**Kick-off memo: manipulator arm for the servicing vehicle**

Our satellite-servicing spacecraft has to take hold of a client satellite's fittings and handle tools beside it. For that it needs a jointed robotic arm with a gripper. We need six a year, counting engineering, qualification and flight units.

**Task**
- Reach at least 850 mm from the shoulder's lifting axis to the fingertips.
- Set the gripper at any attitude, and be able to move the elbow clear of the client while the gripper stands still.
- Lift 0.5 kg at full stretch under gravity, without an off-loading rig, since we test on the ground.
- Move the stretched fingertips at 150 mm/s or more.
- Hold round and hexagonal work from 25 to 60 mm across, centred, with at least 12 N on each gripping face, and with those faces parallel within 1°.
- Keep both posture and grip when power fails.

**Limits**
- Mass: 13 kg with gripper.
- Vacuum. Working from -20 to +60 °C, surviving -40 to +80 °C.
- Launch: 20 g in any direction, stowed.
- No cable may lie outside, where it could snag.
- Each joint must be testable alone, and repairable until launch.

**Interfaces, fixed by the spacecraft**
- Deck: eight M6 bolts on a 100 mm circle and two 5 mm pins, 135° apart on a 96 mm circle. The deck is free within a 140 mm circle.
- Supply: 28 V on three separately limited feeds of 4 A for motors, 0.8 A for brakes and 1.3 A for logic, plus a CAN bus. They arrive on a 15-pole micro-D plug through a 50 mm hole in the deck's centre.
- Launch restraint: three feet, each with four M4 screws on a 30 mm square. Where they hold the arm is open.

The main computer stays in the spacecraft.

# The design

Any attitude takes six axes. Moving the elbow while the gripper stands still takes a seventh. I put two at the shoulder, one at the elbow, one along the forearm, two at the wrist and one along the tool.

Ground testing sets the torques. Orbit asks only for acceleration, but on the ground the stretched arm hangs from the shoulder. With 0.5 kg at the fingertips I estimate 61 Nm at J2, 23 at J3, 9 at J4, 4 at J5 and 2.5 at J6. Reaching full speed in half a second adds 2 Nm at J2. J1 stands upright and J7 turns about its own load, so neither lifts much.

**Links that pass beside each other**

A forked elbow would keep the links in line. But one large drive is 126 mm long from its plugs to its output face, and a fork would have to span that and carry a second bearing, bored in line with the first. I set the links side by side instead. A typical right-angle housing holds a motor in its main bore, and its side neck stands on the joint before it. One bearing seat per joint carries everything.

The upper arm is 382 mm between axes and the forearm 297. The last two legs are 134 and 278 mm at right angles, so together they add √(134² + 278²) = 309 mm. That makes 988 mm, and about 980 with the gripper fully open. The price is at the elbow: the forearm comes back to within 16 mm of the shoulder's centre plane, so a tight fold would hit the shoulder, and the controller must forbid it.

**One joint in three sizes**

Each joint has a frameless motor, a hollow strain wave gear, a spring-applied brake and two encoders. For J1 to J3 the motor gives 0.57 Nm. Through 160:1 at 70 % that is 64 Nm, against 63 needed. A 100:1 gear would give 40 Nm and fail. J4 and J5 get 0.3 Nm and 120:1, so 25 Nm. J6 and J7 get 0.12 Nm and 100:1, so 8.4 Nm. Peaks are 92, 54 and 25 Nm, for seconds only.

At 10°/s the large motor turns at 28 rad/s. Wound for 0.45 Nm/A and 9 ohm, it needs 12.6 V for speed and 1.21 A × 9 = 10.9 V for the 61 Nm, so 23.5 of the 28 V, or 25.2 V with the copper at +60 °C. The brake holds 0.7 × 160 = 112 Nm at J2.

The output bearing is 70 x 86 x 8 mm throughout. Its bore lets the large motor's 64 mm housing slide into the hub's 66 mm bore. The large joints take an angular-contact pair, the others one crossed roller bearing. J2's peak of 92 Nm tilts J1's bearing, as a couple of about 1200 N across the 78 mm mean diameter.

Such thin rings follow their seats. An aluminium drum grows some 13 millionths per degree more than the rings: over 86 mm and 40 degrees that is 0.045 mm, and the seat would be loose when hot. Titanium differs by 1.6 millionths, so 0.006 mm over the working range and 0.008 mm at the survival limits. Each seat is ground to 0.01 mm of play, so no raceway is squeezed while ring and seat are equally warm. Hubs and drums are therefore turned from titanium, which costs mass.

A torque sensor links the gear's cup to the output cap. In the large joints eight M4 screws hold it by friction: 8 × 4.2 kN × 0.15 × 26 mm gives 131 Nm, above the 92 Nm peak. It has 0.3 mm of play in the cap, so the cup can be dialled true before the screws are tightened. Their 4.2 kN needs stainless class 80, as class 70 yields at 3.95 kN; the model names no class yet.

**Seats that can't slip**

Links meet in spigots, mostly with walls of 3 mm. At the shoulder's neck J1 and J2 can peak at once. Then 92 Nm of torque puts 657 N on each of four pins at 35 mm radius, and 92 Nm of tilt puts 1314 N on the worst, so 1470 N together. On an M3 thread's 5 mm² that would be 290 MPa, with the thread bearing in a soft wall. So 4 mm dowels carry the load, at 122 MPa on the wall and about 190 MPa in shear, and sunk screws between them only clamp. The dowel holes are reamed through both pieces together. The 19 pairs stay marked, and a spare housing needs its own reaming.

The upper arm is a 70 mm aluminium tube with a 2 mm wall, bonded into its housings. At 92 Nm of bending its drilled ends see about 18 MPa, and the shorter bond, 15 mm long, sees 1.6 MPa of shear.

At six arms a year no casting pattern pays its way. The seven right-angle housings are milled from 7075 block, and round pieces are turned from bar or tube.

**Three fingers on one worm**

Two flat jaws don't centre round work, so I use three fingers. A motor for each would need three drivers, kept in step by control. One worm on the tool axis meets three bronze sectors, toothed as parts of a twelve-tooth wheel, each the root of a finger's inner link. A second, outer link keeps the pad upright. The fingertips run from a 79 mm circle to one of about 7 mm.

The gearmotor gives 0.6 Nm. With friction of 0.15 the worm pushes with 0.6 / (8.75 mm × tan 12.6°) = 307 N, or 102 N per wheel. At 7.5 mm radius and a 50 mm link that leaves 15 N at the pad, before pivot losses. The worm's lead angle is 4°, so with the gearhead behind it the grip should lock. A spring-loaded knee in each outer link gives when a finger's back is knocked.

**A harness through every axis**

A slip ring at each joint would add noise and wear, and the joints turn 180° at most to each side. So the wires run through a sleeve in the hollow shaft and twist. The sleeve's bore is 10 mm in the larger joints and 8 in the small ones. The 6 mm plugs pass through, so every lead is fitted finished. Each joint has its own ring-shaped drive board. Clips stop the twist short of the contacts, and long spans are tied to a bar or post. There are no hard stops in the arm joints: the controller alone protects the harness. One wrong command could tear it, so stops between hub and drum must be designed before release.

**Building and opening it**

Each motor is built aside. The hub gets its drum and bearing, then the circular spline, cup, sensor and cap. Then the motor enters from behind, turned by hand as the wave generator meets the cup. Brake, encoders and board follow. The joint is tested, then the arm grows outward from the base. Covers behind the joints, a lid under the base and a hatch in the tool head give access to the boards. Screws and a circlip hold motor, gear and brake, so a joint comes apart in reverse. The front shaft bearing is bonded, and is replaced with its motor housing.

Three of the rear covers are square sockets for the launch feet: at the upper arm's root, at the elbow and at the wrist.

**What the arm answers**

- Reach: met, about 980 mm at worst.
- Attitude and free elbow: met by seven axes, away from full stretch and the tight fold.
- 0.5 kg at full stretch: to be tested. The estimated 61 Nm leaves almost no margin in J2's rated 63, and the gear's life at that load is open too, and must be worked out from its maker's ratings.
- Tip speed: met, 0.175 rad/s × 980 mm = 171 mm/s.
- Work of 25 to 60 mm: met, as the fingertips close from 79 to 7 mm. Finger force: about 15 N, to be tested. Parallelism: I estimate 0.7° from the links' geometry, but 0.1 mm of play in each of a finger's five pivots can add about 1°. That would miss the 1° allowed, so the pivot holes must be made closer, and the result is to be tested.
- Posture without power: met, 112 Nm of brake against 61. Grip without power: to be tested under vibration.
- Mass: missed. I estimate about 14.6 kg, 12 % over. Aluminium hubs and drums would save some of that and lose the bearing seats. Links 100 mm shorter would still reach 880 mm, but save only about 0.1 kg of tube, so I ask the buyer: can the spacecraft carry 14.6 kg? The model that follows has not been lightened, and it can't be released until that is answered.
- Temperature: to be tested at the bearing seats. They keep 0.002 mm of play at the survival limits, which a ring some 2 °C warmer than its drum would use up. How hot the motor bridges run at +60 °C is to be tested in vacuum. Gears, worm and bearings get PFPE vacuum grease; outgassing is still to be measured.
- Launch at 20 g: to be tested. Half the arm on one foot is about 1.4 kN.
- No outside cables: met. Joints testable alone and repairable: met.
- Deck: met, with a 120 mm flange and the given bolts and pins.
- Supply: seven 3 W brakes draw 0.75 of 0.8 A at 20 °C. At -20 °C their copper has 16 % less resistance and would take 0.89 A, so each brake switch must chop its coil's current to 0.107 A, which isn't in the model yet. The seven would then take 0.75 A at most, to be tested. Motors should take about 2 of 4 A when lifting. The logic feed carries 1.0 A of survival heaters, which leaves 0.3 A for electronics, to be tested. Plug and CAN bus: met, by a 15-pole micro-D socket in the base lid, within 20 mm of the centre of the 50 mm hole.
- Restraint feet: the screws are met at all three seats. A stowed pose that brings them to the feet is to be tested.

design.py (build123d, millimetres) builds the pieces and their assembly, and ends with product, the parts list, where each made piece names the folder of its shop programs. Part 1 of 3:

FILE: design.py
"""Seven-axis satellite servicing arm with a three-finger worm gripper.

Every joint is the same pattern. A hub sits in the mouth of a housing, with motor, brake, encoders and drive
board behind it. A drum runs on the hub, driven by a strain wave gear through a torque sensor, and its cap carries
the neck of the next housing. In a joint's own frame z runs along the axis toward the output, and z = 0 is
the outer face of the bearing disc.
"""
import math
from collections import defaultdict
from dataclasses import dataclass, replace

from build123d import *


BASE_CLOCK = 8
POSE = (172, 117.5, 213, 179, 75.5, 171.5, 31)
UPPER_ARM, FOREARM = 382, 297  # axis to axis

# Fits
EDGE = 0.3  # lead-in chamfer
FIT = 0.04  # play of pilots and bonded seats, taken off the shaft
GEAR_FIT = 0.01  # play of the pilots on the parts of a strain wave gear, each finished to suit its mate
CENTRING = 0.3  # play of a torque sensor in its cap, in which the cup is dialled true before it is clamped
SPIGOT_FIT = 0.03  # play of the spigots of links, cans and hold-down blocks, also turned to suit
COVER_FIT = 0.15  # play of covers, which locate nothing
PITCH = {2: 0.4, 2.5: 0.45, 3: 0.5, 4: 0.7, 5: 0.8, 6: 1}
CLEAR = {2: 2.4, 2.5: 2.9, 3: 3.4, 4: 4.5, 5: 5.5, 6: 6.6}
CAP_HEAD = {2: 3.8, 2.5: 4.5, 3: 5.5, 4: 7, 5: 8.5}  # ISO 4762
KEY = {2: 1.5, 2.5: 2, 3: 2.5, 4: 3, 5: 4}
PIN_D, PIN_DRILL = 3, 2.8  # ISO 8734 pins
PIN_SEAT_D, PIN_SLIP_D, PIN_RUN_D = 2.98, 3.04, 3.1  # the holes that grip them, slip over them or turn on them
DOWEL_L, DOWEL_SEAT = 8, 5  # and how deep it is pressed in
BOSS_DOWEL_L, BOSS_DOWEL_SEAT = 10, 4
PULL_DOWEL_D, PULL_DOWEL_L, PULL_THREAD = 4, 8, (2.5, 4)  # radial, tapped for drawing out
PULL_SEAT_D, PULL_SLIP_D, PULL_DRILL = 3.98, 4.01, 3.8  # in spigot and socket, drilled and reamed through both as a pair
JOURNAL_PRESS, RING_PLAY = 0.01, 0.02  # ground k5 journals; seats of the shaft bearings, bonded in front and sliding at the rear
TUBE_BOND = 0.2  # room for epoxy
SUNK_HEAD, SUNK_BELOW = 2.24, 0.1  # ISO 10642: head over thread size; the head lies just under the face

# Housings
HOUSING_D, HOUSING_BORE = 83, 79
NECK_D, NECK_BORE, BLEND = 76, 70, 5
MOUTH = -3.5  # where a housing ends behind the bearing disc
MOUTH_BORE, MOUTH_END, HUB_SPIGOT_END = 77, -15, -14.5  # the wall is thickened round the hubs of J1 to J5
HUB_SCREW_STEP = 22.5
NECK_SPIGOT, NECK_SPIGOT_BORE = 12, 61
REAR_SCREW, REAR_SCREW_Z, REAR_SPIGOT, REAR_SPIGOT_BORE = 2.5, 7, 11, 70
SEAM_W, SEAM_DEEP, SEAM_CUTTER, SEAM_ARC = 0.6, 0.3, 20, 240
TUBE_D, TUBE_BORE, TUBE_SCREW_Z, TUBE_SCREWS = 70, 66, 6.5, 8
INSERT_D, INSERT_BORE, INSERT_L = 66.8, 57, 13
WEB_T, WEB_BORE = 3, 40  # at the inner end of each insert
ROOT_SOCKET, TOP_SOCKET = 17, 15
ROOT_COLLAR, TOP_COLLAR = 2, 4
FOREARM_RIM_D, FOREARM_RIM, FOREARM_BORE = 78, 3, 72


@dataclass(frozen=True)
class Row:
    """A row of radial holes through a socket into its spigot. Dowels take torque and tilt, and sunk screws between them clamp the wall."""
    socket_d: float
    spigot_d: float
    z: float
    first: float
    step: float
    count: int
    every: int  # the first hole holds a dowel, and so does every so many-th after it
    screw: float = 3
    length: float = 8

    @property
    def wall(self):
        return (self.socket_d - self.spigot_d) / 2


HUB_ROW = Row(HOUSING_D, MOUTH_BORE, -9, -6 * HUB_SCREW_STEP, HUB_SCREW_STEP, 13, 4)  # none over the neck, where no driver reaches
SLIM_HUB_ROW = replace(HUB_ROW, spigot_d=HOUSING_BORE, screw=2, length=6)
NECK_ROW = Row(NECK_D, NECK_BORE, 8, 22.5, 45, 8, 2)
HEAD_NECK_ROW = replace(NECK_ROW, first=15, step=30, count=12, every=3, screw=2.5)


@dataclass(frozen=True)
class Tee:
    """A right-angle housing, measured from where its axes cross. The neck points along -x."""
    front: float  # to the bearing disc of the joint that it holds
    rear: float
    neck: float
    rear_screws: tuple = ()
    seam: float = 0  # from the rear end
    hub_row: Row = HUB_ROW
    neck_row: Row = NECK_ROW


SIX = tuple(range(0, 360, 60))
SIX_ACROSS = tuple(a + 30 for a in SIX)
FIVE = tuple(a for a in SIX if a != 180)
SHOULDER = Tee(52, 51, 71, SIX_ACROSS)
ROOT = Tee(58, 53, 68, SIX_ACROSS)  # holds the tube: front is its mouth
TOP = Tee(50, 44, 57, FIVE, seam=20)  # its neck holds the tube
ELBOW = Tee(53, 49, 54, FIVE, seam=21)
WRIST = Tee(52, 47, 56, (45, 135, 225, 315))
YAW = replace(WRIST, front=54, neck=66, hub_row=SLIM_HUB_ROW)
HEAD = Tee(50, 50, 54, hub_row=SLIM_HUB_ROW, neck_row=HEAD_NECK_ROW)
HATCH_D, HATCH_PCD, HEAD_LIP, HATCH_PILOT = 71, 76, 5, 4  # the boards of J1 and J7 come out through a hatch

# Base: 8 x M6 on a 100 circle
BASE_D, BASE_RIM, BASE_CONE, BASE_H = 120, 1.5, 19, 73
BASE_PCD, BASE_BOLTS, BASE_SPOT_D, BASE_SPOT_Z = 100, 8, 11, 4
BASE_PIN_D, BASE_PIN_DEEP, BASE_PIN_PCD, BASE_PIN_ANGLES = 5, 6, 96, (22.5, 157.5)  # for two pins in the deck; it seats one way only
BASE_FLOOR, LID_D, LID_Z, BASE_RECESS_D, BASE_RECESS, PANEL_TOP = 8.5, 84, 2.5, 64, 3.5, 5.5
# Micro-D socket of 15 poles, MIL-DTL-83513; its plug comes up through a hole of 50 in the deck
SOCKET_FLANGE, SOCKET_SHELL, SOCKET_BACK, SOCKET_R = (7.8, 23.6, 2.4), (6.4, 13.9, 4.7), 5, 2
SOCKET_X, JACK_PITCH, JACK_FLATS, JACK_L, JACK_STUD = -12, 18.16, 3.2, 2.5, 4

# Covers, cans and launch hold-down blocks
COVER_D, COVER_T, COVER_HOLE, CAN_COVER_T = 85, 2, 22, 5
CAN_D, CAN_BORE, CAN_BAND, CAN_RIM = 81, 77, 20, 1.5
LONG_CAN, SHORT_CAN, SHORT_CAN_CLOCK = 92, 57, 45
SLOT_L, SLOT_W, SLOT_R, SLOT_Z = 37, 18, 7, 27
BLOCK_FLOOR, BLOCK_R, BLOCK_WALL = 3, 5, 3.5
BLOCK_HOLE_PITCH, BLOCK_HOLE_Z, BLOCK_FLOOR_PITCH = 11, 10, 30


@dataclass(frozen=True)
class Block:
    """A square socket on a round flange."""
    side: float
    height: float
    flange_d: float
    flange: float
    side_holes: bool


TALL_BLOCK, LOW_BLOCK = Block(49, 28, COVER_D, 3, True), Block(60, 20, HOUSING_D, CAN_COVER_T, False)

# Output side
DISC_D, DISC_T, DISC_BORE, FLANGE_T = 116, 2, 79, 3
DRUM_D, DRUM_BORE, DRUM_RIM_BORE, DRUM_RIM = 98, 95.5, 91, 8
BEARING_BORE, BEARING_D, BEARING_W, BEARING_Z = 70, 86, 8, 6  # thin section
# Hubs and drums are titanium, which grows 1.6 millionths a degree less than the 440C rings. The joints work from -20 to +60 C, where a
# seat moves 0.006 against its ring, and survive from -40 to +80 C, where it moves 0.008: neither uses up the play, so no raceway is squeezed.
BEARING_PLAY = 0.01  # each seat is ground to suit its ring
HUB_BORE, HUB_FLOOR, HUB_RECESS_D, HUB_RECESS_END = 66, 2.5, 71, -5  # floor and recess of the small hub
INNER_SHOULDER_D, OUTER_SHOULDER_D, SHOULDER_T = 74, 82, 1.5
NUT_D, NUT_T, NUT_PITCH, NUT_NOTCH, NUT_NOTCH_DEEP = 76, 3.5, 0.75, 5, 1.2
OUTER_NUT_D, OUTER_NUT_T, OUTER_NUT_NOSE, THREAD_END, DISC_PILOT = 87, 3.8, 1, 5.5, 2.5
SEAL_D, SEAL_GAP, COLLAR_D, COLLAR_Z = 87, 0.4, 82, -2
CAP_D, CAP_T, SKIRT, LUG_H, LUG_FLATS = 104, 4, 16, 5, 92
SKIRT_ROW = Row(CAP_D, DRUM_D, -8, 30, 60, 6, 2)
SMALL_DRUM_D, SMALL_DRUM_BORE, SMALL_SCREW_Z = 95, 89, 18.5
SMALL_CAP_BORE, SMALL_CAP_BOSS = 77, 60  # between them the cap is hollowed for hub and ring nut
YAW_COLLAR_D, YAW_COLLAR = 80, 4
TOOL_FLANGE_D, TOOL_GROOVES, TOOL_GROOVE_W, TOOL_GROOVE_DEEP = 110, (8, 11), 1.5, 0.6
TOOL_RECESS_D, TOOL_PCD, TOOL_SCREWS = 31.5, 53, 6


@dataclass(frozen=True)
class Flange:
    """A drum's round flange, and the lobes with which its bearing disc stands out behind it."""
    d: float
    pcd: float
    lobes: int = 0
    lobe_d: float = 0
    tips: float = 0
    clock: float = 0


PLAIN = Flange(DISC_D, 108)
SCALLOPED = Flange(104, 100, 12, 16, 120)
SIX_LOBED = Flange(TOOL_FLANGE_D, 103, 6, 18, 120, 30)
LOBE_BLEND = 3.5


# Drive trains
@dataclass(frozen=True)
class Core:
    """Shaft, sleeve and sensor sizes that joints share."""
    hub_row: Row
    journal: float
    bearing_d: float
    bearing_w: float
    inner_ring_d: float
    washer_t: float  # the wave washer's strip, and its working height
    washer_h: float
    bore: float
    rotor_bore: float
    flat: float
    stator_l: float
    winding: float  # overhang at each end of the stack
    wall: float  # from the spline's seat to the back of the front bearing
    clip_groove_d: float  # DIN 471, in front of the wave generator
    clip_t: float
    sleeve_d: float
    sleeve_bearing_d: float
    sleeve_inner_ring_d: float
    brake_d: float
    ring_d: float
    clamp: float  # from the spline's seat to the back of the clamp ring
    sensor_d: float
    sensor_sunk: float  # from the cap's face to the sensor's top
    sensor_hub_d: float
    sensor_hub_t: float
    sensor_rim_bore: float
    sensor_pcd: float
    sensor_screw: float
    sensor_screws: int


@dataclass(frozen=True)
class Boss:
    """The boss of a flexspline."""
    d: float
    bore: float
    t: float
    pcd: float
    screw: float
    screws: int
    dowel_pcd: float


BIG = Core(HUB_ROW, journal=20, bearing_d=32, bearing_w=7, inner_ring_d=23.8, washer_t=0.4, washer_h=2, bore=15, rotor_bore=23, flat=0.8, stator_l=23, winding=4,
           wall=12, clip_groove_d=18, clip_t=1.2, sleeve_d=12, sleeve_bearing_d=18, sleeve_inner_ring_d=13.9, brake_d=48, ring_d=32, clamp=17.5,
           sensor_d=60, sensor_sunk=1.5, sensor_hub_d=34.4, sensor_hub_t=5, sensor_rim_bore=45, sensor_pcd=52, sensor_screw=4, sensor_screws=8)
SLIM = Core(SLIM_HUB_ROW, journal=15, bearing_d=24, bearing_w=5, inner_ring_d=17.9, washer_t=0.3, washer_h=1.6, bore=11, rotor_bore=17, flat=0.6, stator_l=14, winding=3,
            wall=10, clip_groove_d=13.4, clip_t=1, sleeve_d=10, sleeve_bearing_d=15, sleeve_inner_ring_d=11.6, brake_d=34, ring_d=26, clamp=16,
            sensor_d=48.5, sensor_sunk=5, sensor_hub_d=25.4, sensor_hub_t=4, sensor_rim_bore=36, sensor_pcd=42, sensor_screw=3, sensor_screws=6)
SENSOR_PLATE, SENSOR_SPOT_D, SENSOR_SPOT = 3, 6, 3.2  # a drum cap over its sensor, and the counterbores of the small caps
MOTOR_WALL, MOTOR_FLANGE_T, SHIELD_SCREW_ANGLES = 2, 4.5, (15, 195)
SPOKE_W, WINDOW_W, SPOKE_SUNK, LEDGE, AMPLIFIER_T = 6, 4, 2.5, 1.5, 1.2
DIAPHRAGM, DIAPHRAGM_GAP, CLAMP_RIM = 0.5, 0.5, 1.5  # the cup's floor, and the room that it has on both sides
WAVE_W, NOSE, SHIELD_T, SHIELD_PILOT, NOTCH_W = 8, 3, 4, 1.5, 6
WASHER_W, WASHER_SQUEEZE, LIP_T, FLOAT = 2.6, 0.2, 1, 0.4  # the rear bearing floats between a wave washer and a lip
SLEEVE_WALL, SLEEVE_SEAT, SLEEVE_PRESS, SLEEVE_FLAT, SLEEVE_BEARING_W, BUSH_L = 1, 4, 0.02, 0.4, 4, 3
END_BUSH_L, END_BUSH_SEAT, END_BUSH_WALL, END_BUSH_FLARE = 3.5, 1.5, 2, 1.5  # over the sleeve's rear end
BRAKE_L, EAR_T, EAR_W, EAR_BLEND = 12, 2.5, 8, 2.2
BRACKET_T, BRACKET_SKIRT, BRACKET_WALL = 4.5, 7.5, 1.25
RING_T, RING_LIP, AIR_GAP = 4, 0.5, 0.5
READER_W, READER_REACH, READER_SCREW = 8, 9, (1, 6.5)  # from the rim of the encoder rings
POST_PCD, POST_ANGLES, POST_FLATS, LONG_POST, SHORT_POST, POST_STUD = 56, (60, 180, 300), 4.5, 15, 10, 6
REAR_CLOCK = Rot(0, 0, HUB_SCREW_STEP)  # of all that stands on the shield: no post lies in the way of the harness from the neck
BOARD_D, BOARD_HOLE, BOARD_T = 70, 22, 2


@dataclass(frozen=True)
class Mounting:
    """How a motor is screwed to its hub from behind."""
    flange: float  # of the hub, under the circular spline
    pcd: float
    screw: float
    length: float
    room: float = HUB_BORE  # the hub's bore behind its flange


@dataclass(frozen=True)
class Size:
    """One size of joint, and the stations along its axis."""
    name: str
    core: Core
    face: float  # outer face of the cap
    bearings: int
    gear: int
    ratio: int
    spline_d: float
    spline_w: float
    spline_pcd: float
    spline_screws: int
    pilot_d: float
    pilot: float
    cup_d: float
    cup_l: float  # from the circular spline's near face to the boss
    boss: Boss
    stator_d: float
    rotor_d: float
    mounting: Mounting

    @property
    def motor_d(self):
        return self.stator_d + 16

    @property
    def on_hub_end(self):
        """A motor too wide for the hub's bore seats on the hub's end, and the others on its flange."""
        return self.mounting.pcd > self.mounting.room

    @property
    def nut(self):
        return BEARING_Z + self.bearings * BEARING_W

    @property
    def shoulder(self):
        return self.nut + SHOULDER_T

    @property
    def sensor_top(self):
        return self.face - self.core.sensor_sunk

    @property
    def sensor_hub(self):
        return self.sensor_top - SPOKE_SUNK

    @property
    def boss_top(self):
        return self.sensor_hub - self.core.sensor_hub_t

    @property
    def sensor_t(self):
        return self.sensor_top - self.boss_top + self.boss.t - DIAPHRAGM - DIAPHRAGM_GAP

    @property
    def seat(self):
        return self.boss_top - self.cup_l - self.spline_w

    @property
    def flange_rear(self):
        return self.seat - self.mounting.flange

    @property
    def clamp(self):
        return self.seat + self.core.clamp

    @property
    def clamp_t(self):
        return self.boss_top - self.boss.t - self.clamp

    @property
    def front_bearing(self):
        return self.seat - self.core.wall

    @property
    def stator(self):
        return self.front_bearing - 1 - self.core.stator_l

    @property
    def rear_bearing(self):
        return self.stator - 1 - LIP_T - FLOAT - self.core.bearing_w

    @property
    def motor_rear(self):
        return self.stator - 2 - self.core.bearing_w

    @property
    def shield_rear(self):
        return self.motor_rear - SHIELD_T

    @property
    def bracket(self):
        return self.shield_rear - EAR_T - LONG_POST

    @property
    def output_ring(self):
        return self.bracket - BRACKET_T - AIR_GAP - RING_T

    @property
    def board(self):
        return self.bracket - EAR_T - SHORT_POST - BOARD_T


# Catalogue cup sets of size 20, 17 and 14; the boss of size 17 is ordered with its bore opened for the sleeve
LARGE = Size("Large", BIG, 64, 2, 20, 160, 70, 7.5, 62, 16, 54, 3, 50, 21.5, Boss(32, 16, 3, 24, 5, 8, 27), 60, 35, Mounting(6, 71, 2.5, 12))
MEDIUM = Size("Medium", BIG, 42, 1, 17, 120, 60, 6.5, 54, 12, 48, 2.5, 43, 20, Boss(27.2, 12, 3, 19, 5, 6, 21.5), 50, 31, Mounting(8, 58, 3, 45))
SMALL = Size("Small", SLIM, 22, 1, 14, 100, 50, 6, 44, 6, 38, 2, 35, 17.5, Boss(23, 11, 2.4, 17, 4, 6, 18.5), 38, 23, Mounting(7, 46, 3, 35))
SHORT = replace(MEDIUM, face=34, mounting=replace(MEDIUM.mounting, room=62))  # the same drive, set deeper into its hub
SIZES = (LARGE, LARGE, LARGE, MEDIUM, SHORT, SMALL, SMALL)


@dataclass(frozen=True)
class Plug:
    """A round latching plug in its side-entry socket on the back of the drive board"""
    angle: float
    mouth: float  # the radius at which its lead leaves
    way: int  # 1 outward, -1 inward
    d: float

    @property
    def height(self):
        return self.d + 1

    @property
    def length(self):
        return 2 * self.d


# The plugs of harness and gauges pass through the narrowest sleeve, so every lead is fitted finished and tested
PLUGS = {"in": Plug(0, 14, -1, 6), "out": Plug(90, 22, -1, 6), "gauge": Plug(265, 31, 1, 4),
         "encoder": Plug(138, 31, 1, 4), "motor": Plug(225, 30, 1, 6), "brake": Plug(323, 31, 1, 4)}
HARNESS_D, MOTOR_LEAD_D, LEAD_D, LEAD_RADIUS = 4, 2.5, 1.5, 38  # the leads pass between the board's rim and the housing
# A P-clip grips each lead that twists or hangs, short of its plug: two under the board's screws, and one on a nut of its own
P_CLIP_REACH, P_CLIP_W, P_CLIP_TAB = 7, 6, 2  # from screw to cable
IN_CLIP_POST, GAUGE_CLIP_POST, OUT_CLIP_SCREW = POST_ANGLES[1], POST_ANGLES[2], (-P_CLIP_REACH, 17)
GAUGE_WAY, GAUGE_TURN = GAUGE_CLIP_POST - math.degrees(math.asin(2 * P_CLIP_REACH / POST_PCD)), 37  # out through its clip, and back to its plug
BOARD_NUT_D, BOARD_NUT_T, BOARD_NUT_KNURL, BOARD_NUT_HOLE = 5.6, 1.5, 4.25, 4.2
# In the two long links the harness is tied to a bar or a post, so that no span is longer than about 150
LACING_D, LACING_R, LACING_PIN_D, LACING_THREAD, LACING_TIES, LACING_LEAD_IN = 6, 25, 3.3, (3, 10), 4, 40
LACING_POST_L, LACING_POST_FLATS, LACING_POST_STUD = 100, 7, 10
LACING_POST_D = LACING_POST_FLATS / math.cos(math.radians(30))
TIE_W, TIE_T, TIE_HEAD = 2.5, 1, 4
FEED_LOOP, FEED_LOOP_Z = (27, -25, -2), 8  # far side, near side and way back of the service loop that lies on the base lid

# Gripper, from the tool face
FOOT_D, FOOT_T, BARREL_D, BARREL_BORE, BARREL_END = 61, 6.5, 44, 38, 39
WAIST_D, WAIST_BORE, WAIST_END, BOSS_D = 22.5, 18.5, 53, 42
PLATE_D, PLATE_Z, BODY_END, ACCESS_D = 59, 63, 67, 3.5
GEARMOTOR_D, GEARMOTOR_L, GEARMOTOR_FACE, GEARMOTOR_PCD = 22, 31, 36, 14
GEARMOTOR_PILOT, GEARMOTOR_PLUG, MOTOR_SHAFT_D, MOTOR_SHAFT_L, MOTOR_SHAFT_FLAT = 8, 5, 4, 13, 0.5
DOG_D, DOG_Z, DOG_END, DOG_SLOT, DOG_SLOT_Z, DOG_PLAY, END_PLAY = 14, 41.5, 53.5, 4, 49.5, 0.1, 0.5
SET_SCREW_L, SET_SCREW_Z, WINDOW_D, WINDOW_ANGLE = 3, (43.5, 47.5), 3.2, 270
WORM_BEARING, WORM_BEARING_Z = (10, 22, 6, 13.8), 57  # a pair of 7900 takes the thrust
NOSE_BEARING, NOSE_BEARING_Z = (12, 21, 5, 14.9), 88  # a 6801 close under the thread takes the side load of one finger
CLIP_GROOVE_D, CLIP_T = 7, 0.9
# Both shims are picked from 0.5 to 1.0 to suit the measured rings: the outer one so that the collar nips the outer rings
# before it lands on the body, which gives the pair its preload, and the inner one so that the clip goes in without play
SHIM_T, NIP, OUTER_SHIM_BORE, INNER_SHIM_D = 0.5, 0.02, 16, 14
COLLAR_END, COLLAR_R, COLLAR_FLAT, COLLAR_BORE = 84, 30.5, 20, 19
SPACER_D, SPACER_END, CARRIER_END, CARRIER_PILOT_D, CARRIER_PCD = 34, 89, 94, 23, 28
MODULE, WHEEL_TEETH, WHEEL_W, WORM_D, WORM_NECK_D, WORM_START, WORM_END = 1.25, 12, 8, 20, 14, 94, 117
PRESSURE_ANGLE, WORM_THINNED, WHEEL_THICKENED = 20, 0.4, 0.25  # the bronze teeth get what the steel thread can spare
TOOTHED, GAP_FLOOR_W = (35, 180), 1.05  # the arc of a wheel that meets the worm, from its link
LEAD = math.pi * MODULE
WHEEL_R, WORM_R = MODULE * WHEEL_TEETH / 2, WORM_D / 2 - MODULE
FINGERS = 3
# Pivots of one finger: radius, height. The pads stay parallel within 0.7 degrees on work from 20 to 70 across
WHEEL_PIVOT = Vector(WORM_R + WHEEL_R, 104)
CRANK_PIVOT, KNEE, HEEL, KNUCKLE = Vector(26.5, 91), Vector(48, 108), Vector(55, 145), Vector(41, 147)
PAD_ROOT, PAD_START, PAD_INNER, PAD_OUTER, TIP, TIP_T, FACING_T = 166, 169, 33, 47, 206, 5, 1
TONGUE, FORK, FORK_GAP, WHEEL_FORK, WHEEL_FORK_GAP, PAD_W = 5, 10, 5.2, 12, 8.2, 13
LINK_W, BAR_W, LUG_W, FORK_DEEP = 7, 8, 8, 7
STOP_T, STOP_TOP, RELIEF_R, RELIEF_BLEND = 2, 97.5, 5, 1.6  # a ridge in each fork of the carrier ends the opening
KNEE_FLOOR, KNEE_TAIL, KNEE_LAND, KNEE_RELIEF, KNEE_GIVE = 5, 4.99, 2, 0.8, 14  # the bar's tail in the crank's fork, and how far it gives before its back stop
SPRING_D, SPRING_WIRE, SPRING_COILS, SPRING_FREE, SPRING_L, SPRING_HOLE, SPRING_OFF = 2.6, 0.5, 14, 13, 10, 2.8, 1.4
GRIP_RANGE = (-180, 396)  # of the worm: from the stop, with the fingertips on a circle of 79, until their facings meet on one of 7


# ---------------------------------------------------------------- sketches, patterns and holes

def outline(corners, edge=EDGE):
    """A half section in the XZ plane through corners (diameter, z), anticlockwise, its outer corners chamfered."""
    points = [Vector(d / 2, z) for d, z in corners]
    points = [p for p, q in zip(points, points[1:] + points[:1]) if (p - q).length > 1e-6]
    path = []
    for before, p, after in zip(points[-1:] + points, points, points[1:] + points[:1]):
        u, v = p - before, after - p
        square = u.normalized().cross(v.normalized()).Z > 0.99
        if edge and square and p.X > 0 and min(u.length, v.length) > 2.5 * edge:
            path += [p - u.normalized() * edge, p + v.normalized() * edge]
        else:
            path.append(p)
    with BuildSketch(Plane.XZ) as section:
        Polygon(*path, align=None)
    return section.sketch


def stepped(start, outside, inside=0, edge=EDGE):
    """The half section of a turned piece. Outside and inside are steps (diameter, up to z); one number is a plain bore."""
    def wall(steps):
        lows = [start, *(z for _, z in steps)]
        return [corner for (d, z), low in zip(steps, lows) for corner in ((d, low), (d, z))]
    inside = inside if isinstance(inside, list) else [(inside, outside[-1][1])]
    return outline(wall(outside) + wall(inside)[::-1], edge)


def spaced(count, start=0):
    return [start + 360 * k / count for k in range(count)]


DOWN = Rot(180, 0, 0)


def on_circle(pcd, z, angles, facing=Rot(0, 0, 0)):
    """Places on a bolt circle, looking along +z, or along -z with DOWN."""
    return [Rot(0, 0, a) * Pos(pcd / 2, 0, z) * facing for a in angles]


def on_wall(d, z, angles):
    """Places on a round wall, looking outward."""
    return on_circle(d, z, angles, Rot(0, 90, 0))


def deeper(places, by):
    return [place * Pos(0, 0, -by) for place in places]


def drilled(places, d, depth):
    with Locations(*places):
        Cylinder(d / 2, depth, align=(Align.CENTER, Align.CENTER, Align.MAX), mode=Mode.SUBTRACT)


def tapped(places, size, depth):
    """Blind threads, drilled two pitches deeper."""
    drilled(places, size, depth)
    drilled(places, size - PITCH[size], depth + 2 * PITCH[size])


def countersunk(places, size, depth):
    mouth, hole = SUNK_HEAD * size + 2 * SUNK_BELOW, CLEAR[size]
    with BuildPart() as cutter:
        revolve(outline([(0, -depth), (hole, -depth), (hole, (hole - mouth) / 2), (mouth + 2, 1), (0, 1)], 0), Axis.Z)
    with Locations(*places):
        add(cutter.part, mode=Mode.SUBTRACT)


def flatted(d, flat, z):
    """The outline of a shaft with a flat on +x."""
    with BuildSketch(Plane.XY.offset(z)) as shape:
        Circle(d / 2)
        with Locations((d - flat, 0)):
            Rectangle(d, d, mode=Mode.SUBTRACT)
    return shape.sketch


def flange_outline(flange, z):
    with BuildSketch(Plane.XY.offset(z)) as shape:
        Circle(flange.d / 2)
        if flange.lobes:
            with PolarLocations((flange.tips - flange.lobe_d) / 2, flange.lobes, flange.clock):
                Circle(flange.lobe_d / 2)
            fillet([v for v in shape.vertices() if abs(math.hypot(v.X, v.Y) - flange.d / 2) < 1e-3], LOBE_BLEND)
    return shape.sketch


def eared(d, z):
    """A disc with three ears for the posts."""
    with BuildSketch(Plane.XY.offset(z)) as shape:
        Circle(d / 2)
        with PolarLocations(POST_PCD / 4, len(POST_ANGLES), POST_ANGLES[0]):
            SlotCenterToCenter(POST_PCD / 2, EAR_W)
        fillet([v for v in shape.vertices() if abs(math.hypot(v.X, v.Y) - d / 2) < 1e-3], EAR_BLEND)
        with PolarLocations(POST_PCD / 2, len(POST_ANGLES), POST_ANGLES[0]):
            Circle(CLEAR[2.5] / 2, mode=Mode.SUBTRACT)
    return shape.sketch


def row_places(row, d, frame):
    """The places of a row's screws and of its dowels, on the diameter d."""
    places = [frame * place for place in on_wall(d, row.z, [row.first + row.step * k for k in range(row.count)])]
    return [place for k, place in enumerate(places) if k % row.every], places[::row.every]


def socket_holes(row, frame=Pos(0, 0, 0)):
    screws, dowels = row_places(row, row.socket_d, frame)
    countersunk(screws, row.screw, row.wall + 0.5)
    drilled(dowels, PULL_SLIP_D, row.wall + 0.5)


def spigot_holes(row, frame=Pos(0, 0, 0)):
    screws, dowels = row_places(row, row.spigot_d, frame)
    tapped(screws, row.screw, row.length - row.wall + 0.7)
    drilled(dowels, PULL_SEAT_D, PULL_DOWEL_L - row.wall + 0.6)
    drilled(dowels, PULL_DRILL, PULL_DOWEL_L - row.wall + 1.2)


def tube_screws(d, z):
    return on_wall(d, z, spaced(TUBE_SCREWS))


def disc_screws(flange, z):
    return on_circle(flange.pcd, z, spaced(6, flange.clock), DOWN)


def shield_screws(size, z):
    return on_circle(size.stator_d + 8, z, SHIELD_SCREW_ANGLES, DOWN)


def motor_screws(size, z):
    return on_circle(size.mounting.pcd, z, [angle - HUB_SCREW_STEP for angle in POST_ANGLES], DOWN)  # beside the posts


def spline_screws(size, z):
    return on_circle(size.spline_pcd, z, spaced(size.spline_screws, 180 / size.spline_screws))


def spline_dowel(size, z):
    return on_circle(size.spline_pcd, z, [0])


def boss_screws(boss, z):
    return on_circle(boss.pcd, z, spaced(boss.screws))


def boss_dowels(boss, z):
    return on_circle(boss.dowel_pcd, z, spaced(2, 180 / boss.screws))


def sensor_screws(core, z):
    return on_circle(core.sensor_pcd, z, spaced(core.sensor_screws))


def sensor_dowel(core, z):
    return on_circle(core.sensor_pcd, z, [180 / core.sensor_screws])


def posts(z):
    return on_circle(POST_PCD, z, POST_ANGLES, DOWN)


def clip_place(kind, z):
    """The screw of a P-clip on the back of a board, with x toward its cable."""
    if kind == "out":
        return Pos(*OUT_CLIP_SCREW, z)
    post, toward = (IN_CLIP_POST, 90 - HUB_SCREW_STEP) if kind == "in" else (GAUGE_CLIP_POST, GAUGE_WAY - 90)
    return Pos(Vector(POST_PCD / 2, 0, z).rotate(Axis.Z, post)) * Rot(0, 0, toward)


def tool_screws(z):
    return on_circle(TOOL_PCD, z, spaced(TOOL_SCREWS, 180 / TOOL_SCREWS))  # between the corners of the collar


def tool_dowel(z):
    return on_circle(TOOL_PCD, z, [135])


def carrier_screws(z):
    return on_circle(CARRIER_PCD, z, spaced(FINGERS, 60))


def hatch_screws(z):
    return on_circle(HATCH_PCD, z, SIX_ACROSS, DOWN)


def jackposts(z):
    return [Pos(SOCKET_X, way * JACK_PITCH / 2, z) * DOWN for way in (-1, 1)]


def rear_screws(d, z, angles):
    return on_wall(d, z + REAR_SCREW_Z, angles)


def reader_place(core):
    """On the rim of the encoder rings, with x outward."""
    return Rot(0, 0, PLUGS["encoder"].angle) * Pos(core.ring_d / 2, 0, 0)


def reader_screw(z):
    return [Pos(*READER_SCREW, z) * DOWN]


def gearmotor_screws(z):
    return on_circle(GEARMOTOR_PCD, z, spaced(3, 30))


def neck_end(tee):
    """The end of a tee's neck, with z running into it."""
    return Pos(-tee.neck, 0, 0) * Rot(0, 90, 0)


def finger_plane(k):
    """x is the radius and y the height of finger k."""
    return Rot(0, 0, 360 * k / FINGERS) * Rot(90, 0, 0)


def along(a, b):
    """The place of a link that runs from pivot a to pivot b."""
    return Pos(a) * Rot(0, 0, bearing_of(b - a))


def bearing_of(way):
    return math.degrees(math.atan2(way.Y, way.X))


# ---------------------------------------------------------------- base, housings and tubes

def make_base():
    top, step = BASE_H + MOUTH, BASE_H + MOUTH_END
    with BuildPart() as base:
        revolve(outline([(LID_D, 0), (BASE_D, 0), (BASE_D, BASE_RIM), (HOUSING_D, BASE_CONE), (HOUSING_D, top),
                         (MOUTH_BORE, top), (MOUTH_BORE, step), (HOUSING_BORE, step), (HOUSING_BORE, BASE_FLOOR),
                         (HATCH_D, BASE_FLOOR), (HATCH_D, LID_Z), (LID_D, LID_Z)]), Axis.Z)
        bolts = on_circle(BASE_PCD, BASE_CONE, spaced(BASE_BOLTS))
        drilled(bolts, BASE_SPOT_D, BASE_CONE - BASE_SPOT_Z)
        drilled(bolts, CLEAR[6], BASE_CONE)
        pins = on_circle(BASE_PIN_PCD, 0, BASE_PIN_ANGLES, DOWN)
        drilled(pins, BASE_PIN_D, BASE_PIN_DEEP)
        drilled(pins, BASE_PIN_D - 0.2, BASE_PIN_DEEP + 1)
        drilled(hatch_screws(LID_Z), 2, BASE_FLOOR - LID_Z)
        socket_holes(HUB_ROW, Pos(0, 0, BASE_H))
    return base.part


def make_base_lid():
    """Closes the hatch under the base, clear of the mounting face, and carries the socket"""
    with BuildPart() as lid:
        revolve(stepped(LID_Z - COVER_T, [(LID_D - COVER_FIT, LID_Z), (HATCH_D - COVER_FIT, PANEL_TOP)], [(BASE_RECESS_D, BASE_RECESS), (0, PANEL_TOP)]), Axis.Z)
        with BuildSketch():
            with Locations((SOCKET_X, 0)):
                RectangleRounded(SOCKET_SHELL[0] + 2 * COVER_FIT, SOCKET_SHELL[1] + 2 * COVER_FIT, SOCKET_R + COVER_FIT)
        extrude(amount=PANEL_TOP, mode=Mode.SUBTRACT)
        countersunk(hatch_screws(LID_Z - COVER_T), 2, COVER_T)
        drilled(jackposts(BASE_RECESS), CLEAR[2], PANEL_TOP - BASE_RECESS)
    return lid.part


def tee_bores(tee):
    """Steps (diameter, up to z) of the main bore from the rear end, and of the neck's bore from its end."""
    main, neck = [(tee.hub_row.spigot_d, tee.front + MOUTH)], [(NECK_BORE, tee.neck)]
    if tee.hub_row.spigot_d < HOUSING_BORE:
        main.insert(0, (HOUSING_BORE, tee.front + MOUTH_END))
    if tee is ROOT:
        stop = tee.front - ROOT_SOCKET
        main = [(HOUSING_BORE, stop - 1.5), (TUBE_BORE, stop), (TUBE_D + TUBE_BOND, tee.front)]
    if tee is TOP:
        neck = [(TUBE_D + TUBE_BOND, TOP_SOCKET), (TUBE_BORE, tee.neck)]
    if tee is HEAD:
        main.insert(0, (HATCH_D, HEAD_LIP - tee.rear))
    return main, neck


def make_tee(tee):
    main, neck = tee_bores(tee)
    mouth = main[-1][1]
    with BuildPart() as housing:
        with BuildSketch(Plane.XY.offset(-tee.rear)):
            Circle(HOUSING_D / 2)
        extrude(amount=tee.rear + mouth)
        with BuildSketch(Plane.YZ):
            Circle(NECK_D / 2)
        extrude(amount=-tee.neck)
        fillet([e for e in housing.edges() if e.geom_type not in (GeomType.LINE, GeomType.CIRCLE)], BLEND)
        for frame, start, steps in ((Pos(0, 0, 0), -tee.rear, main), (neck_end(tee), 0, neck)):
            for (d, end), low in zip(steps, [start, *(z for _, z in steps)]):
                drilled([frame * Pos(0, 0, end)], d, end - low)
        lead_ins = [(Pos(0, 0, mouth), main[-1][0]), (neck_end(tee) * DOWN, neck[0][0]), (Pos(0, 0, -tee.rear) * DOWN, main[0][0])]
        for place, d in lead_ins:
            with Locations(place):
                Cone(d / 2 - EDGE, d / 2 + EDGE, 2 * EDGE, align=(Align.CENTER, Align.CENTER, Align.MAX), mode=Mode.SUBTRACT)
        if tee.seam:
            with BuildSketch(Plane.XY.offset(tee.seam - tee.rear)):
                SlotArc(Edge.make_circle((HOUSING_D + SEAM_CUTTER) / 2 - SEAM_DEEP, start_angle=-SEAM_ARC / 2, end_angle=SEAM_ARC / 2), SEAM_CUTTER)
            extrude(amount=SEAM_W, mode=Mode.SUBTRACT)
        if tee is ROOT:
            countersunk(tube_screws(HOUSING_D, tee.front - ROOT_SOCKET + TUBE_SCREW_Z), 3, 7.5)
        else:
            socket_holes(tee.hub_row, Pos(0, 0, tee.front))
        if tee is TOP:
            countersunk([neck_end(tee) * place for place in tube_screws(NECK_D, TOP_SOCKET - TUBE_SCREW_Z)], 3, 3.5)
        else:
            socket_holes(tee.neck_row, neck_end(tee))
        if tee is HEAD:
            drilled(hatch_screws(-tee.rear), 2, HEAD_LIP)
        else:
            countersunk(rear_screws(HOUSING_D, -tee.rear, tee.rear_screws), REAR_SCREW, 2.5)
    return housing.part


TUBE_START = ROOT.front - ROOT_SOCKET
TUBE_L = UPPER_ARM - TOP.neck + TOP_SOCKET - TUBE_START
LACING_L = TUBE_L - 2 * INSERT_L - END_PLAY
FOREARM_L = FOREARM - ELBOW.front - MEDIUM.face - WRIST.neck


def make_upper_arm_tube():
    with BuildPart() as tube:
        revolve(stepped(0, [(TUBE_D, TUBE_L)], [(INSERT_D, INSERT_L), (TUBE_BORE, TUBE_L - INSERT_L), (INSERT_D, TUBE_L)]), Axis.Z)
        for z in (TUBE_SCREW_Z, TUBE_L - TUBE_SCREW_Z):
            drilled(tube_screws(TUBE_D, z), CLEAR[3], 3)
    return tube.part


def make_tube_insert():
    """The nut ring inside each end of the tube, with a web that holds the lacing bar"""
    top = INSERT_L / 2
    with BuildPart() as insert:
        revolve(stepped(-top, [(INSERT_D - 2 * FIT, top)], [(INSERT_BORE, top - WEB_T), (WEB_BORE, top)]), Axis.Z)
        drilled(tube_screws(INSERT_D, 0), 3, 6)
        drilled([Pos(LACING_R, 0, top)], CLEAR[3], WEB_T)
    return insert.part


def make_lacing_bar():
    """Carries the harness along the upper arm. It is screwed to one web and stands in the other, so it tilts out through their bore"""
    with BuildPart() as bar:
        revolve(stepped(0, [(LACING_D, LACING_L), (LACING_PIN_D, LACING_L + END_PLAY + WEB_T + 1)]), Axis.Z)
        tapped([DOWN], *LACING_THREAD)
    return bar.part


def make_tube_collar(d, length):
    """Bonded round the tube, against the mouth of a housing."""
    with BuildPart() as collar:
        revolve(stepped(0, [(d, length)], TUBE_D + TUBE_BOND, 0), Axis.Z)
    return collar.part


def make_forearm_tube():
    end = FOREARM_L + NECK_SPIGOT
    with BuildPart() as tube:
        revolve(stepped(0, [(NECK_D, FOREARM_L - FOREARM_RIM), (FOREARM_RIM_D, FOREARM_L), (NECK_BORE - SPIGOT_FIT, end)],
                        [(NECK_BORE, NECK_SPIGOT + 2), (FOREARM_BORE, FOREARM_L - FOREARM_RIM), (NECK_SPIGOT_BORE, end)]), Axis.Z)
        socket_holes(NECK_ROW)
        spigot_holes(NECK_ROW, Pos(0, 0, FOREARM_L))
    return tube.part


def make_cover(hole=0, d=COVER_D, t=COVER_T):
    """Closes the rear of a housing, which lies toward +z."""
    with BuildPart() as cover:
        revolve(stepped(-t, [(d, 0), (HOUSING_BORE - COVER_FIT, REAR_SPIGOT)], [(hole, COVER_T - t), (REAR_SPIGOT_BORE, REAR_SPIGOT)]), Axis.Z)
        drilled(rear_screws(HOUSING_BORE, 0, SIX), REAR_SCREW, 5)
    return cover.part


def make_head_cover():
    """Closes the hatch in the back of the tool head"""
    with BuildPart() as cover:
        revolve(stepped(-COVER_T, [(HOUSING_D, 0), (HATCH_D - COVER_FIT, HATCH_PILOT)], [(0, 0), (HATCH_D - 7, HATCH_PILOT)]), Axis.Z)
        countersunk(hatch_screws(-COVER_T), 2, COVER_T)
    return cover.part


def block_side_holes(block):
    z = -block.flange - block.height + BLOCK_HOLE_Z
    return [Rot(0, 0, a) * Pos(block.side / 2, k * BLOCK_HOLE_PITCH, z) * Rot(0, 90, 0) for a in spaced(4) for k in (-1, 0, 1)]


def make_block(block, screws):
    """A rear cover with a square socket for the launch hold-down."""
    floor, inside = BLOCK_FLOOR - block.flange, block.side - 2 * BLOCK_WALL
    with BuildPart() as cover:
        revolve(stepped(-block.flange, [(block.flange_d, 0), (HOUSING_BORE - SPIGOT_FIT, REAR_SPIGOT)], [(0, floor), (REAR_SPIGOT_BORE, REAR_SPIGOT)]), Axis.Z)
        with BuildSketch(Plane.XY.offset(-block.flange)):
            RectangleRounded(block.side, block.side, BLOCK_R)
            RectangleRounded(inside, inside, BLOCK_R - 0.5, mode=Mode.SUBTRACT)
        extrude(amount=-block.height)
        if block.side_holes:
            drilled(block_side_holes(block), 3, BLOCK_WALL)
        drilled(on_circle(BLOCK_FLOOR_PITCH * math.sqrt(2), floor, spaced(4, 45)), 4, BLOCK_FLOOR)
        drilled(rear_screws(HOUSING_BORE, 0, screws), REAR_SCREW, 5)
    return cover.part


def make_can(length, slot_angle, clock):
    """Lengthens a wrist housing toward -z; the slot vents it."""
    with BuildPart() as can:
        revolve(stepped(-length, [(HOUSING_D, CAN_BAND - length), (CAN_D, -CAN_RIM), (HOUSING_D, 0), (HOUSING_BORE - SPIGOT_FIT, REAR_SPIGOT)],
                        [(HOUSING_BORE, REAR_SPIGOT + 1 - length), (CAN_BORE, -2), (REAR_SPIGOT_BORE, REAR_SPIGOT)]), Axis.Z)
        with BuildSketch(Plane.YZ.rotated((0, 0, slot_angle))):
            with Locations((0, -SLOT_Z)):
                RectangleRounded(SLOT_L, SLOT_W, SLOT_R)
        extrude(amount=CAN_D, mode=Mode.SUBTRACT)
        drilled(rear_screws(HOUSING_BORE, 0, WRIST.rear_screws), REAR_SCREW, 5)
        countersunk(rear_screws(HOUSING_D, -length, spaced(6, clock)), REAR_SCREW, 2.5)
    return can.part


# ---------------------------------------------------------------- joints: the fixed side

def make_hub(size):
    """Carries output bearing and circular spline, on seats ground in one holding. The wave generator passes through its pilot"""
    row, mounting, nut_top = size.core.hub_row, size.mounting, size.nut + NUT_T
    outside = [(row.spigot_d - SPIGOT_FIT, MOUTH), (COLLAR_D, COLLAR_Z), (INNER_SHOULDER_D, BEARING_Z), (BEARING_BORE - BEARING_PLAY, size.nut), (BEARING_BORE, nut_top)]
    inside = [(size.pilot_d, size.seat)]
    if size.flange_rear > HUB_SPIGOT_END:
        inside.insert(0, (mounting.room, size.flange_rear))
    else:
        outside.insert(0, (size.motor_d, size.seat - HUB_FLOOR))
        inside.append((HUB_RECESS_D, HUB_RECESS_END))
    if size.seat > nut_top:
        outside.append((BEARING_BORE - 1.5, size.seat))
    else:
        inside.append((HUB_BORE, nut_top))
    with BuildPart() as hub:
        revolve(stepped(min(size.flange_rear, HUB_SPIGOT_END), outside, inside), Axis.Z)
        spigot_holes(row)
        drilled(spline_screws(size, size.seat), 3, mounting.flange)
        drilled(spline_dowel(size, size.seat), PIN_SEAT_D, mounting.flange)
        if size.on_hub_end:
            tapped([REAR_CLOCK * place for place in motor_screws(size, HUB_SPIGOT_END)], mounting.screw, 5)
        else:
            drilled([REAR_CLOCK * place for place in motor_screws(size, size.flange_rear)], mounting.screw, mounting.flange)
    return hub.part


def make_motor_housing(size):
    """Holds stator and front bearing. Its nose has play in the hub's pilot, so the wave generator finds the mesh's centre; z = 0 is its rear face"""
    core = size.core
    stack, bearing, shoulder, nose = (z - size.motor_rear for z in (
        size.stator + core.stator_l - core.winding, size.front_bearing, size.flange_rear - END_PLAY * size.on_hub_end, size.seat - size.pilot - 0.2))
    with BuildPart() as housing:
        revolve(stepped(0, [(size.motor_d, MOTOR_FLANGE_T), (size.stator_d + 2 * MOTOR_WALL, shoulder), (size.pilot_d - FIT, nose)],
                        [(size.stator_d, stack), (size.stator_d - 2, bearing), (core.bearing_d + RING_PLAY, bearing + core.bearing_w), (core.bearing_d - 3, nose)]), Axis.Z)
        drilled(shield_screws(size, 0), 2.5, MOTOR_FLANGE_T)
        drilled(motor_screws(size, 0), CLEAR[size.mounting.screw], MOTOR_FLANGE_T)
    return housing.part


def make_shield(size):
    """Closes the motor, and holds its rear bearing and the posts; z = 0 lies on the motor housing"""
    core = size.core
    top, boss_d = size.stator - 1 - size.motor_rear, core.bearing_d + 4
    with BuildPart() as shield:
        revolve(stepped(-SHIELD_T, [(max(size.motor_d, POST_PCD + 7), 0), (size.stator_d - FIT, SHIELD_PILOT), (boss_d, top)],
                        [(core.bearing_d + RING_PLAY, top - LIP_T), (core.bearing_d - 2.5, top)]), Axis.Z)
        with BuildSketch(Plane.XY.offset(-SHIELD_T)):
            with PolarLocations(boss_d / 2 + 0.1 + BOARD_D / 4, 1, PLUGS["motor"].angle):
                SlotOverall(BOARD_D / 2, NOTCH_W)
        extrude(amount=SHIELD_T + SHIELD_PILOT, mode=Mode.SUBTRACT)
        countersunk(shield_screws(size, -SHIELD_T), 2.5, SHIELD_T)
        drilled(motor_screws(size, -SHIELD_T), CLEAR[size.mounting.screw], SHIELD_T)
        drilled(posts(-SHIELD_T), 2.5, SHIELD_T + SHIELD_PILOT)
    return shield.part


def make_bracket(core):
    """Piloted on the brake, it holds the sleeve's rear bearing and the encoder reader; z = 0 lies on the long posts"""
    skirt_d, lip = core.brake_d + 2 * BRACKET_WALL, SLEEVE_BEARING_W - BRACKET_T
    with BuildPart() as bracket:
        revolve(stepped(-BRACKET_T, [(core.ring_d - READER_W - 0.4, -EAR_T), (POST_PCD + EAR_W + 1, 0), (skirt_d, BRACKET_SKIRT)],
                        [(core.sleeve_bearing_d + RING_PLAY, lip), (core.sleeve_bearing_d - 1.8, 0), (core.brake_d, BRACKET_SKIRT)]), Axis.Z)
        extrude(eared(skirt_d + 0.5, -BRACKET_T), amount=BRACKET_T + BRACKET_SKIRT, mode=Mode.INTERSECT)
        with BuildSketch(Plane.XY.offset(-EAR_T)):
            with Locations(reader_place(core) * Pos(READER_REACH, 0)):
                SlotCenterToCenter(2 * READER_REACH, READER_W)
        extrude(amount=EAR_T + 0.2, mode=Mode.SUBTRACT)
        drilled([reader_place(core) * place for place in reader_screw(-EAR_T)], 2, EAR_T)
    return bracket.part


def make_seal_ring():
    """The fixed half of the labyrinth. It runs clear of the bearing disc and isn't squeezed: in vacuum it only keeps the grease in."""
    with BuildPart() as ring:
        revolve(stepped(MOUTH, [(SEAL_D, -SEAL_GAP), (DISC_BORE - 2 * SEAL_GAP, BEARING_Z - SEAL_GAP), (INNER_SHOULDER_D + 3, BEARING_Z)],
                        [(COLLAR_D + 0.2, COLLAR_Z), (INNER_SHOULDER_D + 0.2, BEARING_Z)]), Axis.Z)
    return ring.part


def spanner_notches(d, z):
    with BuildSketch(Plane.XY.offset(z)) as notches:
        with PolarLocations(d / 2, 4):
            Rectangle(d / 4, NUT_NOTCH)
    return notches.sketch

def make_ring_nut():
    """M70 x 0.75, clamps the inner ring of the output bearing"""
    with BuildPart() as nut:
        revolve(stepped(0, [(NUT_D, NUT_T)], BEARING_BORE), Axis.Z)
        extrude(spanner_notches(NUT_D, NUT_T), amount=-NUT_NOTCH_DEEP, mode=Mode.SUBTRACT)
    return nut.part


def make_outer_ring_nut():
    """M87 x 0.75, clamps the outer ring of the output bearing in the drum, and is trapped there by the disc"""
    with BuildPart() as nut:
        revolve(stepped(0, [(BEARING_D - 0.5, OUTER_NUT_NOSE), (OUTER_NUT_D, OUTER_NUT_T)], OUTER_SHOULDER_D), Axis.Z)
        extrude(spanner_notches(OUTER_NUT_D, OUTER_NUT_T), amount=-NUT_NOTCH_DEEP, mode=Mode.SUBTRACT)
    return nut.part


def make_drive_board():
    """Controller, three-phase bridge, brake and heater switches and bus transceiver"""
    with BuildPart() as board:
        with BuildSketch():
            Circle(BOARD_D / 2)
            Circle(BOARD_HOLE / 2, mode=Mode.SUBTRACT)
        extrude(amount=BOARD_T)
        drilled(posts(0), 2.7, BOARD_T)
        drilled([clip_place("out", BOARD_T)], BOARD_NUT_HOLE, BOARD_T)
    return board.part


# ---------------------------------------------------------------- joints: what turns

def shaft_stations(size):
    """Rear end, rear bearing, front bearing and front face of the wave generator on a motor shaft, from the spline's seat."""
    return [z - size.seat for z in (size.bracket + AIR_GAP + RING_LIP, size.rear_bearing, size.front_bearing, size.seat + WAVE_W - 1)]


def shaft_flat(core):
    """From the axis to the flats of a motor shaft."""
    return (core.journal - 1 - FIT) / 2 - core.flat


def sleeve_flat(core):
    return (core.sleeve_d - FIT) / 2 - SLEEVE_FLAT


def make_motor_shaft(size):
    """Hollow, with a flat for brake and encoder ring, and a flat and a circlip groove for the wave generator"""
    core = size.core
    tail, rear, front, wave = shaft_stations(size)
    journal, end_d, rotor_stop = core.journal + JOURNAL_PRESS, core.journal - 1, front - core.winding
    with BuildPart() as shaft:
        revolve(stepped(tail, [(end_d - FIT, rear), (journal, rear + core.bearing_w), (core.rotor_bore - FIT, rotor_stop), (core.rotor_bore + 3, front - 1),
                               (core.rotor_bore, front), (journal, wave - WAVE_W), (end_d - GEAR_FIT, wave), (core.clip_groove_d, wave + core.clip_t + 0.1),
                               (end_d - FIT, wave + NOSE)], core.bore), Axis.Z)
        for z, length in ((tail, rear - tail - 1), (wave - WAVE_W + 0.5, WAVE_W + NOSE)):
            with Locations((shaft_flat(core), 0, z)):
                Box(core.journal, core.journal, length, align=(Align.MIN, Align.CENTER, Align.MIN), mode=Mode.SUBTRACT)
    return shaft.part


def make_torque_sensor(size):
    """Four gauged spokes between flexspline and cap, under a ledge for their amplifier; z = 0 is its top"""
    core, boss, bottom = size.core, size.boss, -size.sensor_t
    middle = (core.sensor_hub_d + WINDOW_W) / 2
    arc = 90 - math.degrees((SPOKE_W + WINDOW_W) / middle)
    with BuildPart() as sensor:
        revolve(stepped(bottom, [(core.sensor_d - CENTRING, 0)],
                        [(boss.d, -SPOKE_SUNK - core.sensor_hub_t), (core.sleeve_d - 2 * SLEEVE_WALL, -SPOKE_SUNK - BUSH_L), (core.sleeve_d, -SPOKE_SUNK),
                         (core.sensor_hub_d + 2 * WINDOW_W + 0.2, -LEDGE), (core.sensor_rim_bore, 0)]), Axis.Z)
        with BuildSketch():
            for angle in spaced(4, 45):
                SlotArc(Edge.make_circle(middle, start_angle=angle - arc / 2, end_angle=angle + arc / 2), WINDOW_W)
        extrude(amount=bottom, mode=Mode.SUBTRACT)
        drilled(boss_screws(boss, 0), CLEAR[boss.screw], size.sensor_t)
        drilled(boss_dowels(boss, 0), PIN_SLIP_D, size.sensor_t)
        drilled(sensor_screws(core, 0), core.sensor_screw, size.sensor_t)
        drilled(sensor_dowel(core, 0), PIN_SEAT_D, DOWEL_SEAT + 0.5)
        drilled(sensor_dowel(core, 0), PIN_DRILL, DOWEL_SEAT + 1.5)
    return sensor.part


def make_clamp_ring(size):
    """Lies inside the cup, takes the screws and dowels of its boss, and carries the sleeve; z = 0 is its back"""
    core, boss, top = size.core, size.boss, size.clamp_t
    pilot = top + boss.t - DIAPHRAGM_GAP
    with BuildPart() as ring:
        revolve(stepped(0, [(boss.d + 2 * CLAMP_RIM, top - DIAPHRAGM_GAP), (boss.d, top), (boss.bore - GEAR_FIT, pilot)],
                        [(core.sleeve_d, SLEEVE_SEAT), (core.sleeve_d - 2 * SLEEVE_WALL, pilot)]), Axis.Z)
        drilled(boss_screws(boss, top), boss.screw, top)
        drilled(boss_dowels(boss, top), PIN_SEAT_D, top)
    return ring.part


def sleeve_length(size):
    return size.clamp + SLEEVE_SEAT - size.output_ring + END_BUSH_SEAT


def make_sleeve(size):
    """Shields the harness from the fast shaft, and brings the output angle to the rear; z = 0 is its rear end"""
    d, length = size.core.sleeve_d, sleeve_length(size)
    with BuildPart() as sleeve:
        revolve(stepped(0, [(d - GEAR_FIT, length - SLEEVE_SEAT), (d + SLEEVE_PRESS, length)], d - 2 * SLEEVE_WALL), Axis.Z)
        with Locations((sleeve_flat(size.core), 0)):
            Box(d, d, END_BUSH_SEAT + RING_T + 2 * AIR_GAP, align=(Align.MIN, Align.CENTER, Align.MIN), mode=Mode.SUBTRACT)
    return sleeve.part


def make_end_bush(core):
    """Covers the sleeve's rear end and flares, so that the wires bend over plastic; z = 0 lies on the output encoder ring"""
    outer, seat, throat = core.sleeve_d + 2 * END_BUSH_WALL, core.sleeve_d + FIT, core.sleeve_d - 2 * SLEEVE_WALL
    with BuildPart() as bush:
        revolve(outline([(throat + 2 * END_BUSH_FLARE, -END_BUSH_L), (outer, -END_BUSH_L), (outer, 0), (seat, 0), (seat, -END_BUSH_SEAT),
                         (throat, -END_BUSH_SEAT), (throat, END_BUSH_FLARE - END_BUSH_L)]), Axis.Z)
    return bush.part


def make_disc(flange):
    """The turning half of the labyrinth, piloted in the outer ring nut."""
    with BuildPart() as disc:
        revolve(stepped(0, [(max(flange.d, flange.tips), DISC_T), (OUTER_SHOULDER_D - COVER_FIT, DISC_T + DISC_PILOT)], DISC_BORE), Axis.Z)
        if flange.lobes:
            extrude(flange_outline(flange, 0), amount=BEARING_Z, mode=Mode.INTERSECT)
        countersunk(disc_screws(flange, 0), 2, DISC_T)
    return disc.part


def bearing_seat(size):
    """Steps of a drum's bore: the thread of the outer ring nut, the seat of the rings and their shoulder"""
    return [(OUTER_NUT_D, THREAD_END), (BEARING_D + BEARING_PLAY, size.nut), (OUTER_SHOULDER_D, size.shoulder)]


def make_drum(size):
    top, flange_top = size.face - CAP_T, DISC_T + FLANGE_T
    with BuildPart() as drum:
        revolve(stepped(DISC_T, [(PLAIN.d, flange_top), (DRUM_D - FIT, top)],
                        [*bearing_seat(size), (DRUM_BORE, top - DRUM_RIM), (DRUM_RIM_BORE, top)]), Axis.Z)
        drilled(disc_screws(PLAIN, DISC_T), 2, FLANGE_T)
        spigot_holes(SKIRT_ROW, Pos(0, 0, size.face))
    return drum.part


def make_drum_cap():
    """Four lugs stand round the neck of the next housing; z = 0 is the face on which that neck stands."""
    plate = SENSOR_PLATE - BIG.sensor_sunk
    with BuildPart() as cap:
        revolve(stepped(-SKIRT, [(CAP_D, LUG_H), (NECK_BORE - SPIGOT_FIT, NECK_SPIGOT)],
                        [(DRUM_D, -CAP_T), (BIG.sensor_d, -BIG.sensor_sunk), (BIG.sensor_rim_bore - 1, plate), (NECK_SPIGOT_BORE, NECK_SPIGOT)]), Axis.Z)
        with BuildSketch():
            Rectangle(LUG_FLATS, LUG_FLATS)
            Circle((NECK_BORE - SPIGOT_FIT) / 2, mode=Mode.SUBTRACT)
        extrude(amount=LUG_H + 1, mode=Mode.SUBTRACT)
        socket_holes(SKIRT_ROW)
        spigot_holes(NECK_ROW)
        drilled(sensor_screws(BIG, plate), CLEAR[BIG.sensor_screw], SENSOR_PLATE)
        drilled(sensor_dowel(BIG, plate), CLEAR[PIN_D], SENSOR_PLATE)
    return cap.part


def rim_screws(d, count):
    return on_wall(d, SMALL_SCREW_Z, spaced(count, 180 / count))


def make_small_drum(flange, screws, grooves=()):
    """The drum of a small joint; its cap sits inside it."""
    outside = [(flange.d, DISC_T + FLANGE_T)]
    for z in grooves:
        outside += [(SMALL_DRUM_D, z), (SMALL_DRUM_D - 2 * TOOL_GROOVE_DEEP, z + TOOL_GROOVE_W)]
    with BuildPart() as drum:
        revolve(stepped(DISC_T, [*outside, (SMALL_DRUM_D, SMALL.face)], [*bearing_seat(SMALL), (SMALL_DRUM_BORE, SMALL.face)]), Axis.Z)
        drilled(disc_screws(flange, DISC_T), 2, FLANGE_T)
        countersunk(rim_screws(SMALL_DRUM_D, screws), 2, 3.5)
    return drum.part


def make_yaw_drum():
    return make_small_drum(SCALLOPED, 12)


def make_tool_drum():
    return make_small_drum(SIX_LOBED, 6, TOOL_GROOVES)


def small_cap_bore():
    return [(SLIM.sensor_d, SMALL.sensor_top), (TOOL_RECESS_D, SMALL.face)]


def small_cap_hollow():
    with BuildSketch(Plane.XY.offset(SMALL.face - CAP_T)) as hollow:
        Circle(SMALL_CAP_BORE / 2)
        Circle(SMALL_CAP_BOSS / 2, mode=Mode.SUBTRACT)
    return hollow.sketch


def small_cap_sensor_holes():
    drilled(sensor_screws(SLIM, SMALL.face), SENSOR_SPOT_D, SENSOR_SPOT)
    drilled([*sensor_screws(SLIM, SMALL.face), *sensor_dowel(SLIM, SMALL.face)], CLEAR[SLIM.sensor_screw], SLIM.sensor_sunk)


def make_yaw_cap():
    collar = SMALL.face + YAW_COLLAR
    top = collar + NECK_SPIGOT
    with BuildPart() as cap:
        revolve(stepped(SMALL.shoulder, [(SMALL_DRUM_BORE - FIT, SMALL.face), (YAW_COLLAR_D, collar), (NECK_BORE - SPIGOT_FIT, top)],
                        [*small_cap_bore(), (NECK_SPIGOT_BORE, top)]), Axis.Z)
        extrude(small_cap_hollow(), amount=-CAP_T, mode=Mode.SUBTRACT)
        tapped(rim_screws(SMALL_DRUM_BORE, 12), 2, 4)
        spigot_holes(HEAD.neck_row, Pos(0, 0, collar))
        small_cap_sensor_holes()
    return cap.part


def make_tool_flange():
    with BuildPart() as cap:
        revolve(stepped(SMALL.shoulder, [(SMALL_DRUM_BORE - FIT, SMALL.face)], small_cap_bore()), Axis.Z)
        extrude(small_cap_hollow(), amount=-CAP_T, mode=Mode.SUBTRACT)
        tapped(rim_screws(SMALL_DRUM_BORE, 6), 2, 4)
        small_cap_sensor_holes()
        drilled(tool_screws(SMALL.face), 3, SMALL.face - SMALL.shoulder)
        drilled(tool_dowel(SMALL.face), PIN_RUN_D, SMALL.face - SMALL.shoulder)
    return cap.part
